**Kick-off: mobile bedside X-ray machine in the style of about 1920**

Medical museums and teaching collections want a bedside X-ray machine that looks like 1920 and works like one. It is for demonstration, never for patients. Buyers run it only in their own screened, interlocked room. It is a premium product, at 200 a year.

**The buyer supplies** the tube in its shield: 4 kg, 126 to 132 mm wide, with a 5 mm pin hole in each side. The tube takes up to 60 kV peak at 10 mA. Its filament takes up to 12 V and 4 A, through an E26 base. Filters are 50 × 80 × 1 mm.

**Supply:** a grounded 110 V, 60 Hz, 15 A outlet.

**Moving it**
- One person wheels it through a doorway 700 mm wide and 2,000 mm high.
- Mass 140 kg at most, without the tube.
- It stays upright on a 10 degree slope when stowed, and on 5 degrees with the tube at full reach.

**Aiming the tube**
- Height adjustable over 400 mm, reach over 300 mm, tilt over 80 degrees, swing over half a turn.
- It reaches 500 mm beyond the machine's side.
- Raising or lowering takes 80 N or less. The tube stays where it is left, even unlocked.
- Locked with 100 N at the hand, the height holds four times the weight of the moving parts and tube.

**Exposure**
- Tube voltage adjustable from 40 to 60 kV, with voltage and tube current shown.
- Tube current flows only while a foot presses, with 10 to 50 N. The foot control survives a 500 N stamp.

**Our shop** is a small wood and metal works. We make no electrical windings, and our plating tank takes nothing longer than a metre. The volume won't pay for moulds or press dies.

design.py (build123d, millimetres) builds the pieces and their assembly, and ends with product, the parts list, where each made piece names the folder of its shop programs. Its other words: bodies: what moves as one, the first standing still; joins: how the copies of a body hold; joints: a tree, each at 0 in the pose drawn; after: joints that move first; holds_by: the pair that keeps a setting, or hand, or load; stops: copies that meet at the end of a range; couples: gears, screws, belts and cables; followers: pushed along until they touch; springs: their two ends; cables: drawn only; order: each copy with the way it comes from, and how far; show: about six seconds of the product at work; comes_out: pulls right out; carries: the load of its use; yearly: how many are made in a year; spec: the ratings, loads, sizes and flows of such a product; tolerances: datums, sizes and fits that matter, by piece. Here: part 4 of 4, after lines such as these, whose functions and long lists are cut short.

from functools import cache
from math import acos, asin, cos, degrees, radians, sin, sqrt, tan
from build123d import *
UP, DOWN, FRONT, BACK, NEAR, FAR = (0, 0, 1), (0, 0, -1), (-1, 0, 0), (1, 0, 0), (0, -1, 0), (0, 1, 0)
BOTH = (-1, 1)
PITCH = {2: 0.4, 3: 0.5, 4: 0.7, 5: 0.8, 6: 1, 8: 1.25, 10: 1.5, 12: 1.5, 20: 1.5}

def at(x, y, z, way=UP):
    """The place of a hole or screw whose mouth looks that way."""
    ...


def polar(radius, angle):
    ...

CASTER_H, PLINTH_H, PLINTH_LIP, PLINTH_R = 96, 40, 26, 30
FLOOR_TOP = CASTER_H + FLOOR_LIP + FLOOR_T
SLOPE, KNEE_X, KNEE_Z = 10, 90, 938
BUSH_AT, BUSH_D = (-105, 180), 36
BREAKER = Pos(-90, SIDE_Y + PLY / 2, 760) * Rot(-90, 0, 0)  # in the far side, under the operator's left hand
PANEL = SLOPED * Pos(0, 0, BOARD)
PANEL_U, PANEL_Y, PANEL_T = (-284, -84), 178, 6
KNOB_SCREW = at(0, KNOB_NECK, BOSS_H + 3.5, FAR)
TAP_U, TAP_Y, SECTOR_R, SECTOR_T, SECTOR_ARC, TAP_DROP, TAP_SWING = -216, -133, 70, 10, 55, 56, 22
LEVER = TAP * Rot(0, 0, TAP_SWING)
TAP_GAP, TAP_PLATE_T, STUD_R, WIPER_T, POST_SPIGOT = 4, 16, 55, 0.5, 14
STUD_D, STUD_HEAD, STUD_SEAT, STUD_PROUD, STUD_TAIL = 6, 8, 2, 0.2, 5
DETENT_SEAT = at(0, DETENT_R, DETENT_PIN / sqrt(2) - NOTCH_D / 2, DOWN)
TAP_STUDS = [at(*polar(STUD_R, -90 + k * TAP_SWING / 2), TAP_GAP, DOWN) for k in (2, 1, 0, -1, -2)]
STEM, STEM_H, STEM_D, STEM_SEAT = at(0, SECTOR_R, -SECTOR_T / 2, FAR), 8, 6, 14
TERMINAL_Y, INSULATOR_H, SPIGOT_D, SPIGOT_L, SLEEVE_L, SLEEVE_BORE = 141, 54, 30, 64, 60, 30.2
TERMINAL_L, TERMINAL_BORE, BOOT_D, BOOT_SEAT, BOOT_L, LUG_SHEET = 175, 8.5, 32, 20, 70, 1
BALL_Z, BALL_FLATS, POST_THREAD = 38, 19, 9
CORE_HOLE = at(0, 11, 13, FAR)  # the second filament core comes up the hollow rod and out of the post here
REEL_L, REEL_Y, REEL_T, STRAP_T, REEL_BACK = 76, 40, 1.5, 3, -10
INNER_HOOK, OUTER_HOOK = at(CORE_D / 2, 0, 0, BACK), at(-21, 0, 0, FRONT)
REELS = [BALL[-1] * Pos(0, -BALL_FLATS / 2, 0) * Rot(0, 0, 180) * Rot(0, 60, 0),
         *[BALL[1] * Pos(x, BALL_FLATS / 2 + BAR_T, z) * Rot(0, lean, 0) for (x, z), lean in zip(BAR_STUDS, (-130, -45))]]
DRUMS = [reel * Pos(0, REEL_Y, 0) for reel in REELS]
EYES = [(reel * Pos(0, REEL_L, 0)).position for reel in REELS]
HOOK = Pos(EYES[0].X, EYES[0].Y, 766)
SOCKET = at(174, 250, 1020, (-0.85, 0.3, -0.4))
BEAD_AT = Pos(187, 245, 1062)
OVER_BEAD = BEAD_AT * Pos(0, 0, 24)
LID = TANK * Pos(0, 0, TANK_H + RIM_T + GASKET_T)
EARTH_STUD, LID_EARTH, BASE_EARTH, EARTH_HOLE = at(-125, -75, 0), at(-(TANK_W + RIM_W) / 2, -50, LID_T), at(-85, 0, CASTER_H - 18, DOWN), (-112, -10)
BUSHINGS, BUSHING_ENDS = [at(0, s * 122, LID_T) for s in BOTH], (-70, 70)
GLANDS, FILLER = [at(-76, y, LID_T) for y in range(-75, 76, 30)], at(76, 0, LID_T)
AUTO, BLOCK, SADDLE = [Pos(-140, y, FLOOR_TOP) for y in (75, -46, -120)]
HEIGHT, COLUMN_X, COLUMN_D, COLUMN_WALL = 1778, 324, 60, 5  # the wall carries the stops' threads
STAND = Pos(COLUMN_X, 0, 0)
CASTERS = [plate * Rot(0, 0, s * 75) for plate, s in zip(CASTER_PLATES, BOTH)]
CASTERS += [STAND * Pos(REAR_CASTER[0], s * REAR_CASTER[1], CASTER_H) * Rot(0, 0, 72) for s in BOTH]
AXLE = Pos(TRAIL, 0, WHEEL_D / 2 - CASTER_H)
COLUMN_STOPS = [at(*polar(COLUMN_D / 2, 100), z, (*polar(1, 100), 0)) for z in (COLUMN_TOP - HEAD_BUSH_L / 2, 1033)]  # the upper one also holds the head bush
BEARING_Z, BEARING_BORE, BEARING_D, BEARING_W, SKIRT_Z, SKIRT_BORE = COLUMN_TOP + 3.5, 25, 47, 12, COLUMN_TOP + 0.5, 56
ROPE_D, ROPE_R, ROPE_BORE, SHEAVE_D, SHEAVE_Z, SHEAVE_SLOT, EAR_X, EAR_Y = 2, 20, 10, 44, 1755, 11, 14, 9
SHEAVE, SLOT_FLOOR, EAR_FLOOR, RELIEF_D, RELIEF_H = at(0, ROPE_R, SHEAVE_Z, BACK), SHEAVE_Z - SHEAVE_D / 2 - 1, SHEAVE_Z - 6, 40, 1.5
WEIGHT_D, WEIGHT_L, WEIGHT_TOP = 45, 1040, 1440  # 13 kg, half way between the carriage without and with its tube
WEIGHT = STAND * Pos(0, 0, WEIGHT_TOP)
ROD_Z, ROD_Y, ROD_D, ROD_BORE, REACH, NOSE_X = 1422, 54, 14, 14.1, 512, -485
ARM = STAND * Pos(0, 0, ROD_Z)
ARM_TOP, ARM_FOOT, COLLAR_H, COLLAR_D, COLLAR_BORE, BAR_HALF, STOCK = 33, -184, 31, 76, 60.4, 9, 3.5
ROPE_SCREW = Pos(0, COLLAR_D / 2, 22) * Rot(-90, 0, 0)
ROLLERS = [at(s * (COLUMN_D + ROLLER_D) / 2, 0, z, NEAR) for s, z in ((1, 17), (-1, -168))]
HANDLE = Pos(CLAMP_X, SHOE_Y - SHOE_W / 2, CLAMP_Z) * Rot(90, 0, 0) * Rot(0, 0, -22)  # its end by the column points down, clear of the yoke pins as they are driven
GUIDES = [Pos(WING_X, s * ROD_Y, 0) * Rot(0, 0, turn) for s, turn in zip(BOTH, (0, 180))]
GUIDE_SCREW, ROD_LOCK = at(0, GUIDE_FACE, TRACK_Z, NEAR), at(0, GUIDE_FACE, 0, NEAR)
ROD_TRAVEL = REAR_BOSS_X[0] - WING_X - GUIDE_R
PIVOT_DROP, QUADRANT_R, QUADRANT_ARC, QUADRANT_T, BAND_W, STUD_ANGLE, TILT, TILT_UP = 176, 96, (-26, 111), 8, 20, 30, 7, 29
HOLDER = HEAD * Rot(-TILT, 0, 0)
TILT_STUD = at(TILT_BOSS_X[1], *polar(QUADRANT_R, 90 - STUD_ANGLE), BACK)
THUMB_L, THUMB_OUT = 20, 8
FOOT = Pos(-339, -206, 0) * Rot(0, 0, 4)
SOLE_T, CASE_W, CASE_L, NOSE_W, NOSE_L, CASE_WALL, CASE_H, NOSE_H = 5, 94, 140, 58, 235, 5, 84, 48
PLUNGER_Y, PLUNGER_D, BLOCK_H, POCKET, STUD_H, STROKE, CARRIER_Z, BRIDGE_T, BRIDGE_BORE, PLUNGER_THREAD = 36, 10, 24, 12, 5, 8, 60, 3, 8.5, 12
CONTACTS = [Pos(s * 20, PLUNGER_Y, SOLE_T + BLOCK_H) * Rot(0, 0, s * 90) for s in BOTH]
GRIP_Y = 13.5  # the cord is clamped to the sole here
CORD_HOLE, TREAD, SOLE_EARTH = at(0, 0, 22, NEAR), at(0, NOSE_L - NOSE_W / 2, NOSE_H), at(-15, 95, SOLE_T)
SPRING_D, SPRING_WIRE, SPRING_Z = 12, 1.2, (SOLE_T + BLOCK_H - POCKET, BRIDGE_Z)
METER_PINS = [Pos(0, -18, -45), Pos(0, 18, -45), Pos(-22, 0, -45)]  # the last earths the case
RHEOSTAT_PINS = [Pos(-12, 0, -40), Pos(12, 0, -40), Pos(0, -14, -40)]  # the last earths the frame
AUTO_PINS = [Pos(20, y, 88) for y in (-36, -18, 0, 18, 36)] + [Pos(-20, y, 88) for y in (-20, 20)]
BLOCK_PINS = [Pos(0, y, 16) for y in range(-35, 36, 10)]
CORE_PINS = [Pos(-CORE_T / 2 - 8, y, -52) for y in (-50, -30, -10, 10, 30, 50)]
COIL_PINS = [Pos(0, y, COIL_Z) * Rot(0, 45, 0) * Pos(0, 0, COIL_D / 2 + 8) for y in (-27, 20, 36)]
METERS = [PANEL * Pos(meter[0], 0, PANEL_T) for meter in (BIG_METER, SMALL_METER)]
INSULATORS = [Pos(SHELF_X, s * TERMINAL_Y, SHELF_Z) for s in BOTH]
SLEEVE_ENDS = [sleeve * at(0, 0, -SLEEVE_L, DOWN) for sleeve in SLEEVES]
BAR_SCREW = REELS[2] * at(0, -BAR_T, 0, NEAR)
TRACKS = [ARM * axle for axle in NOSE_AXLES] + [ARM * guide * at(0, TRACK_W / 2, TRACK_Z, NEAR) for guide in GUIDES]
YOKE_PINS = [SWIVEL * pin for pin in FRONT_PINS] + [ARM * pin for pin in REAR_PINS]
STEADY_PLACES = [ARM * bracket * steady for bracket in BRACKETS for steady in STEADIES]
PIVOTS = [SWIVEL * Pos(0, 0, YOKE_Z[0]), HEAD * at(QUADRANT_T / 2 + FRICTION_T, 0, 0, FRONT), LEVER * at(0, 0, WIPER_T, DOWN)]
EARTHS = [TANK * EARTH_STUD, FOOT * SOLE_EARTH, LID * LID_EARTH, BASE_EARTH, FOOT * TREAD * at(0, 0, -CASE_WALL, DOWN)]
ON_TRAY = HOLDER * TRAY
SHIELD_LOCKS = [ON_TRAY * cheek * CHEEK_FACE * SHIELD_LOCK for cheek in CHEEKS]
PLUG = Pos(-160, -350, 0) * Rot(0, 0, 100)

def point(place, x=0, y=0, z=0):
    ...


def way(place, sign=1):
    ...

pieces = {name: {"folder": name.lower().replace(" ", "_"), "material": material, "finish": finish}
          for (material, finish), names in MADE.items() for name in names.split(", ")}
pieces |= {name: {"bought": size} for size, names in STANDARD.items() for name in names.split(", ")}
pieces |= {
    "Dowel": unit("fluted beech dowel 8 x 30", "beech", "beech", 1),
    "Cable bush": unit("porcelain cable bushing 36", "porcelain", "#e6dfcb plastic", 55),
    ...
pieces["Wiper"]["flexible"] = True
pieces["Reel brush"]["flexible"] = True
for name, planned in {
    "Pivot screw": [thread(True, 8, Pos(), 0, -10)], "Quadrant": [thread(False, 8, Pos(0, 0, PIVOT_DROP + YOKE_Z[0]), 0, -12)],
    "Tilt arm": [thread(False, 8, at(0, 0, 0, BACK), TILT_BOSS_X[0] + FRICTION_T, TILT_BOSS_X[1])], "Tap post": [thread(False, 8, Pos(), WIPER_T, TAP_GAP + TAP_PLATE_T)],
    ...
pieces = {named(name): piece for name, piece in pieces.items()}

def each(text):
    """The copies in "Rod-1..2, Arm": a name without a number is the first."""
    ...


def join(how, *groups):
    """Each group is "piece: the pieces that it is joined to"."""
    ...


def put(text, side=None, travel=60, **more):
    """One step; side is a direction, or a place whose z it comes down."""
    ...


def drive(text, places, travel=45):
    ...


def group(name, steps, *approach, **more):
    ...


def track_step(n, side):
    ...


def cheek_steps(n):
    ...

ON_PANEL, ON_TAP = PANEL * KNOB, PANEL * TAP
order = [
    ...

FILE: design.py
    *group("controls", [
        put("Control panel"), put("Milliammeter, Milliammeter dial, Milliammeter glass", PANEL), put("Voltmeter, Voltmeter dial, Voltmeter glass", PANEL),
        put("Meter screw-1..6", PANEL, 15), put("Knob boss", PANEL), put("Rheostat, Rheostat shaft", way(PANEL, -1)), put("Dial tab-1..2, Tap scale", PANEL, 10),
        put("Rheostat screw-1..2", PANEL, 15), put("Knob", PANEL), put("Knob screw", ON_PANEL * KNOB_SCREW, 10),
        *group("tap switch", [
            put("Tap plate"), put("Tap post, Tap stud-1..5", FAR), put("Stop pin-1..2", NEAR),
            *group("sector", [put("Tap sector"), put("Wiper", NEAR), put("Wiper screw", NEAR, 15)], FAR, 30),
            put("Wave washer", FAR), put("Pivot screw-3", FAR), put("Detent body, Detent pin", NEAR, 30)], way(PANEL, -1), 60),
        put("Scale screw-1..2", PANEL, 20), put("Lever stem", PANEL * LEVER * STEM), put("Lever grip", PANEL * LEVER * STEM)], path=[point(Rot(0, -SLOPE, 0), 6), point(Rot(0, -SLOPE, 0), z=160)]),
    put("Panel screw-1..4", PANEL, 25),
    put("Column", BACK), put("Socket cap", BACK), put("Cap screw-1..4", BACK), put("Stop screw", COLUMN_STOPS[1], 15),

    *group("carriage", [
        put("Arm"), put("Load roller-1", UP), put("Load roller-2", DOWN), put("Roller pin-1..2", NEAR), put("Roller bracket-1", UP), put("Roller bracket-2", DOWN),
        put("Bracket screw-1", UP, 15), put("Bracket screw-2", DOWN, 15),  # finger-tight
        *drive("Guide roller-1..4", STEADY_PLACES, 15), *drive("Roller screw-1..4", STEADY_PLACES, 25),
        *drive("Roller nut-1..4", [place * Rot(180, 0, 0) for place in STEADY_PLACES], 10),
        put("Anchor, Hook screw-1", UP, 15), put("Index plate, Shoe post", NEAR), put("Post nut", FAR, 20), put("Index screw-1..2", NEAR, 15), put("Rod guide", NEAR), put("Locking guide", FAR),
        track_step(1, NEAR), track_step(2, FAR), track_step(3, UP), track_step(4, UP), put("Guide screw-1, Nose screw-1", NEAR), put("Guide screw-2, Nose screw-2", FAR)], UP, 520),
    # With the column on the load rollers and shimmed central in the collars, each bracket is pushed in on a 0.05 feeler under its rollers
    # and screwed tight; then the arm is drilled through the brackets' holes, and pinned
    put("Bracket pin-1..2", UP, 15), put("Bracket pin-3..4", DOWN, 15), put("Clamp shoe", NEAR), put("Shoe pin", DOWN, 22),
    *group("handle", [put("Clamp screw"), put("Clamp paddle", NEAR)], NEAR, 45),
    # The bearing is pressed in by its outer ring; the head then stands over a forked anvil, which backs the inner ring while the bush is pressed in
    # The rope's stud goes down through head and bush before the sheave is in, and into the weight; a hoist lowers weight and head together
    *group("pulley", [
        put("Pulley head"), put("Head bearing inner ring, Head bearing outer ring", DOWN, 20), put("Head bush", DOWN, 20),
        put("Rope stud", UP, HEIGHT - WEIGHT_TOP + 20), put("Counterweight", DOWN, 20), put("Sheave", UP, 50), put("Sheave pin", BACK, 45)], UP, 1330),
    put("Head screw", COLUMN_STOPS[0], 15),
    put("Rope eye", FAR, 10), put("Rope screw", FAR, 15),  # the arm is clamped, and a rope grip on the head holds the weight until the eye is fast
    put("Rear yoke", path=[(-70, 0, 0), (0, 0, 120)]), put("Rod-1..2", FRONT, 540), *drive("Yoke pin-5..8", YOKE_PINS[4:], 26), put("Hook screw-2", FRONT, 10),

    *group("head", [
        put("Front yoke"), *group("quadrant", [put("Quadrant"), put("Quadrant scale", FRONT)], DOWN, 30), put("Disc spring-1", UP, 10), put("Pivot screw-1", UP, 30), put("Friction washer", BACK, 10),
        *group("holder", [
            put("Holder plate"), put("Filter rail-1..2", way(ON_TRAY, -1), 20), put("Rail screw-1..4, Filter catch-1..2, Filter stop", ON_TRAY, 15),
            *cheek_steps(1), *cheek_steps(2), put("Cheek screw-1..4", ON_TRAY, 15),
            put("Cheek scale", SHIELD_LOCKS[0], 10), put("Thumbscrew-2", SHIELD_LOCKS[0], 15), put("Shield peg", SHIELD_LOCKS[1], 15),
            put("Tilt arm", ON_TRAY, 30), put("Holder screw-1..2", way(ON_TRAY, -1), 20)], BACK, 100),
        put("Disc spring-2", FRONT, 10), put("Pivot screw-2", FRONT, 30), put("Tilt bolt", FRONT), put("Thumb nut", BACK, 15)], FRONT, 40),
    *drive("Yoke pin-1..4", YOKE_PINS, 26), put("Thumbscrew-1", FAR, 15),
    *group("foot switch", [
        put("Switch case"), put("Heel button, Plunger", UP, 80), put("Cord grip", FOOT * CORD_HOLE, 15), put("Earth lug-5", DOWN, 45), put("Earth nut", DOWN, 45),
        put("Bridge carrier", DOWN, 70), put("Contact bridge", DOWN), put("Switch spring", DOWN),
        *group("sole", [put("Switch sole"), put("Contact block, Cord anchor", UP), put("Sole screw-4..7", DOWN, 20), put("Contact lug-1..2, Earth lug-2", UP, 10),
                        put("Contact stud-1..2, Earth screw-2", UP, 15)], DOWN, 50),
        put("Sole screw-1..3", DOWN, 20)], FRONT, 60),
    put("Mains plug", NEAR),
    *group("door", [put("Door stile-1"), put("Door bottom rail, Door top rail", FAR), put("Door panel", FAR, 320), put("Door stile-2", FAR),
                    put("Short door bead-1..2", FRONT), put("Long door bead-1..2", FRONT), put("Finger guard", BACK)], FRONT, 60),
    put("Door screw-1..4", FRONT),
]


def cable(d, finish, *stations):
    """A cable through points (or places) on the frame; (body, point) for a point on another body."""
    bodies, points = zip(*[s if isinstance(s, tuple) and len(s) == 2 else ("frame", s) for s in stations])
    points = [p.position if isinstance(p, Location) else Vector(p) for p in points]
    ways = [(b - a).normalized() for a, b in zip(points, points[1:])]
    ways = [(a + b).normalized() for a, b in zip(ways[:1] + ways, ways + ways[-1:])]
    return {"d": d, "finish": finish, "through": [[body, list(p), list(w)] for body, p, w in zip(bodies, points, ways)]}


def wire(colour, *stations):
    return cable(3, colour + " plastic", *stations)


def well(pin):
    """From a terminal of the block up out of its well."""
    return [pin, pin * Pos(0, 0, 25)]


def into_tank(n, colour, *stations):
    """A wire from outside through a gland of its own to a terminal of the transformer."""
    return cable(4, colour + " plastic", *stations, *[LID * GLANDS[n] * Pos(0, 0, z) for z in (60, 22, -12)], LID * CORE_PINS[n])


def to_terminal(n, pin):
    """The way of a 40 kV cable from a coil, round the core, through a bushing and into a boot."""
    s = BOTH[n]
    return [LID * pin, LID * Pos(58, s * 108, -118), *[LID * BUSHINGS[n] * Pos(0, 0, z) for z in (-100, *BUSHING_ENDS, 120)], (110, s * 130, 700),
            *[SLEEVE_ENDS[n] * Pos(0, 0, BOOT_L - BOOT_SEAT + z) for z in (20, -12)]]


LIVE, NEUTRAL, NEUTRAL_2, EARTH, EARTH_2, EARTH_3, TAPPED, SWITCHED = [BLOCK * pin for pin in BLOCK_PINS]  # two wires to a way
CORD, BUSH_X, BUSH_Z = "#5b4a40 plastic", *BUSH_AT
POST_END, SADDLE_Z = ON_TAP * Pos(0, 0, TAP_GAP + TAP_PLATE_T), FLOOR_TOP + 5
MA_PINS, V_PINS = [[meter * pin for pin in METER_PINS] for meter in METERS]
R_PINS = [ON_PANEL * Pos(0, 0, -PANEL_T) * pin for pin in RHEOSTAT_PINS]
ANCHORED, CATHODE_POST = FOOT * Pos(0, GRIP_Y + 4, CORD_HOLE.position.Z), INSULATORS[1] * Pos(0, 0, INSULATOR_H)
cables = [  # the wiring inside is soldered to tap studs and drums, and clamped or sleeved at the other terminals
    cable(11, CORD, PLUG * Pos(0, 0, 13), (-115, -335, 8), (-100, -290, 10), (-108, -262, 50), (-118, -244, 110), (BUSH_X - 7, -218, BUSH_Z - 4), (BUSH_X - 7, -180, BUSH_Z - 2),
          (-147, -145, SADDLE_Z + 14), (-147, -128, SADDLE_Z), (-147, -106, SADDLE_Z)),
    cable(13, CORD, ANCHORED, FOOT * CORD_HOLE * Pos(0, 0, 12), (-368, -250, 52), (-378, -310, 20), (-380, -420, 7), (-200, -470, 7), (-40, -380, 20),  # drawn short: it is cut to reach outside the buyer's screen
          (2, -300, 100), (-35, -255, 170), (BUSH_X + 6, -222, BUSH_Z), (BUSH_X + 6, -180, BUSH_Z), (-133, -145, SADDLE_Z + 14), (-133, -128, SADDLE_Z), (-133, -106, SADDLE_Z)),
    *[wire(colour, (-147, -128, SADDLE_Z), (-147, -106, SADDLE_Z), (-158, -92, 165), *well(pin)[::-1]) for colour, pin in (("black", LIVE), ("white", NEUTRAL), ("green", EARTH))],
    *[wire(colour, (-133, -106, SADDLE_Z), (-120, -92, 165), *well(pin)[::-1]) for colour, pin in (("red", TAPPED), ("red", SWITCHED), ("green", EARTH_2))],
    *[wire("red", ANCHORED, FOOT * Pos(s * 12, 22, 22), FOOT * Pos(s * 30, 21, 30), FOOT * Pos(s * 32, 27, 33), FOOT * stud * Pos(0, -12, 2)) for s, stud in zip(BOTH, CONTACTS)],
    wire("green", ANCHORED, FOOT * Pos(-30, 22, 15), FOOT * Pos(-38.5, 36, 14), FOOT * Pos(-25, 60, 14), EARTHS[1] * Pos(0, -12, 2)),
    wire("green", *well(EARTH), (-108, -75, 170), (-88, -100, 142), EARTHS[0] * Pos(0, -12, 2)),
    wire("green", EARTHS[1] * Pos(0, -12, 2), FOOT * Pos(-25, 100, 20), FOOT * Pos(0, 170, 32), EARTHS[4] * Pos(0, -12, 2)),
    wire("green", *well(EARTH_2), (-125, -75, 420), (-70, -95, 435), EARTHS[2] * Pos(0, -12, 2)),
    wire("green", *well(EARTH_3), (-118, -20, 165), (*EARTH_HOLE, FLOOR_TOP + 8), (*EARTH_HOLE, CASTER_H - 12), (-100, 5, 68), EARTHS[3] * Pos(0, -12, 2)),
    wire("green", *well(EARTH_3), (-175, -30, 400), V_PINS[2]),
    *[wire("green", a, (a.position + b.position) / 2 - Vector(0, 0, 25), b) for a, b in ((V_PINS[2], R_PINS[2]), (V_PINS[2], MA_PINS[2]), (MA_PINS[2], MA_PINS[0]))],  # the last earths the coils' mid-point
    wire("black", *well(LIVE), (-130, -60, 480), (-100, 80, 680), BREAKER * Pos(-10, 0, -53)),
    wire("black", BREAKER * Pos(10, 0, -53), (-85, 100, 680), (-150, 55, 480), AUTO * AUTO_PINS[5]),
    wire("white", *well(NEUTRAL), (-165, -20, 230), (-165, 80, 240), AUTO * AUTO_PINS[6]),
    *[wire("brown", AUTO * pin, (-120, pin.position.Y, 560), (-120 + pin.position.Y / 2, -168, 740), ON_TAP * stud * Pos(0, 0, -TAP_PLATE_T - STUD_TAIL)) for pin, stud in zip(AUTO_PINS, TAP_STUDS)],
    wire("red", POST_END, (-150, -165, 830), (-165, -150, 700), (-145, -40, 300), *well(TAPPED)[::-1]),
    wire("red", POST_END, (-125, -170, 815), (-125, -100, 760), (-118, -25, 820), V_PINS[0]), wire("white", *well(NEUTRAL_2), (-170, 18, 400), V_PINS[1]),
    wire("black", AUTO * AUTO_PINS[5], (-165, 70, 400), (-110, 120, 760), R_PINS[0]),  # the filament is fed ahead of the taps and of the foot switch
    into_tank(0, "red", *well(SWITCHED), (-100, -70, 450)), into_tank(1, "white", *well(NEUTRAL_2), (-100, -45, 450)),
    into_tank(2, "blue", MA_PINS[0]), into_tank(3, "blue", MA_PINS[1]),
    into_tank(4, "black", R_PINS[1], (-60, 100, 700)), into_tank(5, "white", AUTO * AUTO_PINS[6], (-110, 85, 450)),
    *[cable(8, "red rubber", *to_terminal(n, COIL_PINS[n]), SLEEVE_ENDS[n] * Pos(0, -11, 10)) for n in (0, 1)],
    # The cathode's cable has two cores, 12 V apart; the second is drawn inside the first, and goes on up the hollow rod
    cable(2.5, CORD, *to_terminal(1, COIL_PINS[2]), *[CATHODE_POST * Pos(0, 0, POST_THREAD + z) for z in (-TERMINAL_L, -TERMINAL_L / 2, -10, 0)],
          CATHODE_POST * CORE_HOLE, (158, 158, 1042), (176, 140, 1070), BAR_SCREW * Pos(0, 0, 12), BAR_SCREW * Pos(0, 0, 3)),
    cable(ROPE_D, "steel", ("weight", WEIGHT * Pos(0, 0, 26)), ("pulley head", STAND * Pos(0, 0, SHEAVE_Z - 20)),
          *[("pulley head", STAND * Pos(0, ROPE_R, SHEAVE_Z) * Pos(0, *polar(ROPE_R, a))) for a in range(180, -1, -45)],
          ("pulley head", STAND * Pos(0, 2 * ROPE_R, SHEAVE_Z - 20)), ("arm", ARM * ROPE_SCREW * Pos(0, -28, 2))),
    cable(1.6, "#a08c80 plastic", DRUMS[0] * Pos(0, 22), REELS[0] * Pos(0, REEL_L + 1), (EYES[0].X, EYES[0].Y - 3, 1040), ("hook", HOOK * Pos(0, -2.3))),
    cable(1.6, CORD, DRUMS[1] * Pos(0, 22), REELS[1] * Pos(0, REEL_L + 1), (180, 240, 1048), ("socket", (202, 238, 1040)), ("socket", SOCKET * Pos(8, 0, -22))),
    cable(1.6, CORD, DRUMS[2] * Pos(0, 22), REELS[2] * Pos(0, REEL_L + 1), OVER_BEAD, ("bead", BEAD_AT * Pos(0, 0, 12)), ("bead", BEAD_AT * Pos(0, 0, -12)),
          ("socket", SOCKET * Pos(-8, 0, -22))),
]


def hinge(name, on, moves, place, travel=None, **more):
    return {"name": name, "type": "hinge", "on": on, "moves": moves, "at": point(place), "axis": way(place), **({"range": travel} if travel else {}), **more}


RISE, FALL = COLUMN_STOPS[0].position.Z - 5 - ROD_Z - ARM_TOP, COLUMN_STOPS[1].position.Z + 5 - ROD_Z - ARM_FOOT
LEAD_IN, LEAD_OUT, LEAD_R = -265.3, 590, 21.8  # out as far as it can hang above the plinth; drawn up to the tube, a lead pays out as much as 1500
TILT_DOWN = QUADRANT_ARC[0] + 0.8 - STUD_ANGLE - TILT
SHIELD_HOME, SHIELD_OUT = [360 * travel / PITCH[5] for travel in (-THUMB_OUT, THUMB_L - THUMB_OUT)]
bodies = {
    "frame": "Base",
    "arm": "Arm, Roller pin-1..2, Roller bracket-1..2, Bracket screw-1..2, Roller screw-1..4, Roller nut-1..4, Clamp shoe, Shoe post, Post nut, Shoe pin, Anchor, Hook screw-1, "
           "Index plate, Index screw-1..2, Rod guide, Locking guide, Guide screw-1..2, Bracket pin-1..4, Track roller ring-1..4, Nose screw-1..2, Rope eye, Rope screw",
    "pulley head": "Pulley head, Head bearing outer ring, Sheave pin", "sheave": "Sheave", "weight": "Counterweight, Rope stud", "shield lock": "Thumbscrew-2",
    "handle": "Clamp screw, Clamp paddle", "rod lock": "Thumbscrew-1", "rods": "Rod-1..2, Front yoke, Rear yoke, Yoke pin-1..8, Hook screw-2, Disc spring-1",
    "quadrant": "Quadrant, Quadrant scale, Pivot screw-1, Disc spring-2, Friction washer", "thumb nut": "Thumb nut",
    "holder": "Tilt arm, Pivot screw-2, Tilt bolt, Holder plate, Holder screw-1..2, Cheek-1..2, Cheek screw-1..4, Cheek scale, Cheek nut-1..2, Shield peg, "
              "Filter rail-1..2, Rail screw-1..4, Filter catch-1..2, Filter stop",
    "lever": "Tap sector, Wiper, Wiper screw, Lever stem, Lever grip", "detent": "Detent pin", "knob": "Knob, Knob screw, Rheostat shaft",
    "plunger": "Plunger, Bridge carrier, Contact bridge", "hook": "Lead tip, Lead hook", "socket": "Cathode socket", "bead": "Lead bead",
    **{f"drum {n}": f"Reel drum-{n}, Drum cover-{n}, Drum pin-{n}, Cover screw-{2 * n - 1}..{2 * n}" for n in (1, 2, 3)},
    **{f"{part} {n}": copy for part in ("fork", "wheel") for n, copy in enumerate(each(f"Front caster {part}-1..2, Caster {part}-1..2"), 1)},
    **{copy.lower().replace("-", " "): copy for copy in each("Load roller-1..2, Guide roller-1..4, Track roller-1..4")},
}

product = {
    "name": "Mobile X-ray machine",
    "yearly": 200,
    "pieces": pieces,
    "bodies": {body: each(text) for body, text in bodies.items()},
    "joins": [
        *join("glue", "Plinth end-1..2: Near plinth side, Far plinth side, Floor", "Floor: Near plinth side, Far plinth side",
              "Near front stile, Rear stile-1: Near bottom rail, Top rail-1", "Far front stile, Rear stile-2: Far bottom rail, Top rail-2",
              "Side panel-1: Near front stile, Short side bead-1..2, Long side bead-1..2", "Breaker panel: Far front stile, Short side bead-3..4, Long side bead-3..4",
              "Back: Rear stile-1..2", "Near front stile: Cleat-1..2, Dowel-1..2", "Far front stile: Cleat-3..4, Dowel-3..4", "Front rail: Dowel-1..4",
              "Top rail-1: Dowel-5..6, Dowel-9..10", "Top rail-2: Dowel-7..8, Dowel-11..12", "Sloping top: Dowel-5..8", "Level top: Dowel-9..12, Terminal board",
              "Door stile-1..2: Door top rail, Door bottom rail", "Door top rail: Finger guard", "Friction washer: Quadrant", "Door panel: Door stile-1, Short door bead-1..2, Long door bead-1..2",
              "Cable bush: Near bottom rail", "Knob boss: Control panel", "Quadrant scale: Quadrant", "Cheek scale: Cheek-1", "Lever stem: Tap sector, Lever grip",
              "Insulator-1: Insulator sleeve-1", "Insulator-2: Insulator sleeve-2"),  # these last in insulating compound
        *join("glue", *[f"{meter}: {meter} dial, {meter} glass" for meter in ("Milliammeter", "Voltmeter")]),  # a meter is bought whole, its needle free
        *join("weld", "Tank wall-1..2: Tank bottom, Tank rim", "Tank wall-1: Tank wall-2", "Tank lid: Core clamp-1..2", "Cheek-1: Cheek nut-1", "Cheek-2: Cheek nut-2"),  # TIG; the tank oil-tight, the clamps on a spacer
        *join("solder", "Lead hook: Lead tip"),
        *join("clamp", "Column: Base, Socket cap"),
        *join("press", "Tap plate: Tap post, Tap stud-1..5, Stop pin-1..2", "Arm: Roller pin-1..2, Bracket pin-1..4", "Clamp shoe: Shoe pin", "Clamp paddle: Clamp screw", "Cord grip: Switch case",
              "Base: Column pin", "Head bush: Head bearing inner ring", "Pulley head: Head bearing outer ring, Sheave pin", "Front yoke: Yoke pin-1..4", "Rear yoke: Yoke pin-5..8",
              "Holder plate: Filter catch-1..2, Filter stop", "Terminal boot-1: Insulator sleeve-1", "Terminal boot-2: Insulator sleeve-2",
              *[f"{pin} pin-{n}: Reel {part}-{n}" for pin, part in (("Arbor", "arbor"), ("Drum", "drum")) for n in (1, 2, 3)]),
    ],
    "joints": [
        # The counterweight leaves 20 N either way, and the reels pull a raised tube down with up to 12 more; a test must show that the rollers' drag holds the arm when the clamp is slack
        {"name": "lift", "type": "turn-slide", "on": "frame", "moves": "arm", "at": point(ARM), "axis": UP, "range": [FALL, RISE],
         "after": {"clamp": 90}, "holds_by": ["Clamp shoe-1", "Column-1"]},
        hinge("pulley head", "frame", "pulley head", STAND * Pos(0, 0, BEARING_Z)), hinge("sheave", "pulley head", "sheave", STAND * SHEAVE),
        {"name": "counterweight", "type": "cord", "on": "pulley head", "moves": "weight", "at": point(STAND, z=SHEAVE_Z - 20), "range": [FALL, RISE]},
        # Half a turn frees the clamp, the rod lock and the tilt lock; each can be screwed right off
        hinge("clamp", "arm", "handle", ARM * HANDLE, [0, 180]) | {"type": "screw", "pitch": PITCH[8]},

        {"name": "reach", "type": "slide", "on": "arm", "moves": "rods", "at": point(ARM * GUIDES[0]), "axis": FRONT, "range": [0, ROD_TRAVEL],
         "after": {"rod lock": 90}, "holds_by": ["Thumbscrew-1", "Rod-2"]},
        hinge("rod lock", "arm", "rod lock", ARM * GUIDES[1] * ROD_LOCK, [0, 180]) | {"type": "screw", "pitch": PITCH[5]},
        hinge("swivel", "rods", "quadrant", PIVOTS[0], holds_by=each("Front yoke, Quadrant")),
        hinge("tilt", "quadrant", "holder", PIVOTS[1], [TILT_DOWN, TILT_UP], after={"tilt lock": 90}, holds_by=["Tilt bolt-1", "Quadrant scale-1"]),
        hinge("tilt lock", "holder", "thumb nut", HOLDER * TILT_STUD, [0, 180]) | {"type": "screw", "pitch": PITCH[6]},
        hinge("shield lock", "holder", "shield lock", SHIELD_LOCKS[0], [SHIELD_HOME, SHIELD_OUT]) | {"type": "screw", "pitch": PITCH[5], "comes_out": True},
        hinge("taps", "frame", "lever", PANEL * PIVOTS[2], [0, 2 * TAP_SWING], holds_by=["Detent pin-1", "Tap sector-1"]),
        {"name": "detent", "type": "slide", "on": "frame", "moves": "detent", "at": point(ON_TAP * DETENT_SEAT), "axis": way(ON_TAP * DETENT_SEAT), "range": [-2.4, 0.2]},
        hinge("filament", "frame", "knob", ON_PANEL, [-140, 140], holds_by=["Rheostat-1", "Rheostat shaft-1"]),
        {"name": "expose", "type": "slide", "on": "frame", "moves": "plunger", "at": point(FOOT, 0, PLUNGER_Y, CASE_H), "axis": DOWN, "range": [0, STROKE]},
        {"name": "anode lead", "type": "cord", "on": "frame", "moves": "hook", "at": list(EYES[0]), "range": [LEAD_IN, LEAD_OUT], "holds_by": "posed"},
        {"name": "cathode lead", "type": "cord", "on": "frame", "moves": "bead", "at": point(OVER_BEAD), "range": [0, LEAD_OUT - LEAD_IN]},
        hinge("socket", "bead", "socket", SOCKET * at(0, 0, -22, BACK), slack=True),
        *[hinge(f"reel {n}", "frame", f"drum {n}", drum) for n, drum in enumerate(DRUMS, 1)],
        *[hinge(f"caster {n}", "frame", f"fork {n}", caster) for n, caster in enumerate(CASTERS, 1)],
        *[hinge(f"wheel {n}", f"fork {n}", f"wheel {n}", caster * AXLE * Rot(90, 0, 0)) for n, caster in enumerate(CASTERS, 1)],
        *[hinge(f"load roller {n}", "arm", f"load roller {n}", ARM * roller) for n, roller in enumerate(ROLLERS, 1)],

        *[hinge(f"guide roller {n}", "arm", f"guide roller {n}", place) for n, place in enumerate(STEADY_PLACES, 1)],
        *[hinge(f"track roller {n}", "arm", f"track roller {n}", place) for n, place in enumerate(TRACKS, 1)],
    ],
    "stops": [{"joint": joint, "at": value, "between": each(pair)} for joint, value, pair in (
        ("lift.slide", RISE, "Arm, Head screw"), ("lift.slide", FALL, "Arm, Stop screw"), ("reach", 0, "Front yoke, Arm"),
        ("reach", ROD_TRAVEL, "Rear yoke, Rod guide"), ("tilt", TILT_DOWN, "Tilt bolt, Quadrant"), ("tilt", TILT_UP, "Tilt arm, Quadrant"),
        ("taps", 0, "Tap sector, Stop pin-2"), ("taps", 2 * TAP_SWING, "Tap sector, Stop pin-1"),
        ("anode lead", LEAD_IN, "Lead hook, Reel bracket"), ("shield lock", SHIELD_HOME, "Thumbscrew-2, Cheek-1"),
        ("expose", 0, "Bridge carrier, Switch case"), ("expose", STROKE, "Contact bridge, Contact stud-1"))],
    "followers": [{"joint": "detent", "between": ["Detent pin-1", "Tap sector-1"], "toward": 1}],
    "couples": [{"follows": f"{lead} lead", "drive": f"reel {n}", "ratio": radians(LEAD_R), "drum": f"Reel drum-{n}"} for lead, n in (("anode", 1), ("cathode", 3))]
    + [{"follows": follows, "drive": f"lift.{drive}", "ratio": ratio, "cable": True}
       for follows, drive, ratio in (("counterweight", "slide", 1), ("sheave", "slide", degrees(1 / ROPE_R)), ("pulley head", "turn", 1))],
    "springs": [{"copy": "Switch spring-1", "from": ["frame", point(FOOT, 0, PLUNGER_Y, SPRING_Z[0])], "to": ["plunger", point(FOOT, 0, PLUNGER_Y, SPRING_Z[1])]},
                *[{"copy": f"Reel spring-{n}", "from": ["frame", point(drum * INNER_HOOK)], "to": [f"drum {n}", point(drum * OUTER_HOOK, 0, 0, -4.5)]}
                  for n, drum in enumerate(DRUMS, 1)]],
    "cables": cables,
    "order": order,
    "tolerances": {"together": [["Arm", "Roller bracket"]]},
    "carries": [{"on": ["Holder plate-1"], "newtons": 40}],  # tube and shield, which are not made
    "show": [{"move": {"clamp": 120, "rod lock": 120, "tilt lock": 120}, "seconds": 0.6},
             {"move": {"lift.slide": 180, "lift.turn": 40, "reach": 220, "reel 1": 360, "reel 2": 360, "reel 3": 360}, "seconds": 1.8},
             {"move": {"swivel": 30, "tilt": -40, "taps": TAP_SWING / 2}, "seconds": 1.2},
             {"move": {"clamp": 0, "rod lock": 0, "tilt lock": 0}, "seconds": 0.6},
             {"move": {"taps": 1.5 * TAP_SWING, "filament": 100}, "seconds": 1},
             {"move": {"expose": STROKE}, "seconds": 0.5}, {"move": {"expose": 0}, "seconds": 0.5}],
    "spec": {"size": [None, None, HEIGHT], "volts": 110, "watts": 750},
}
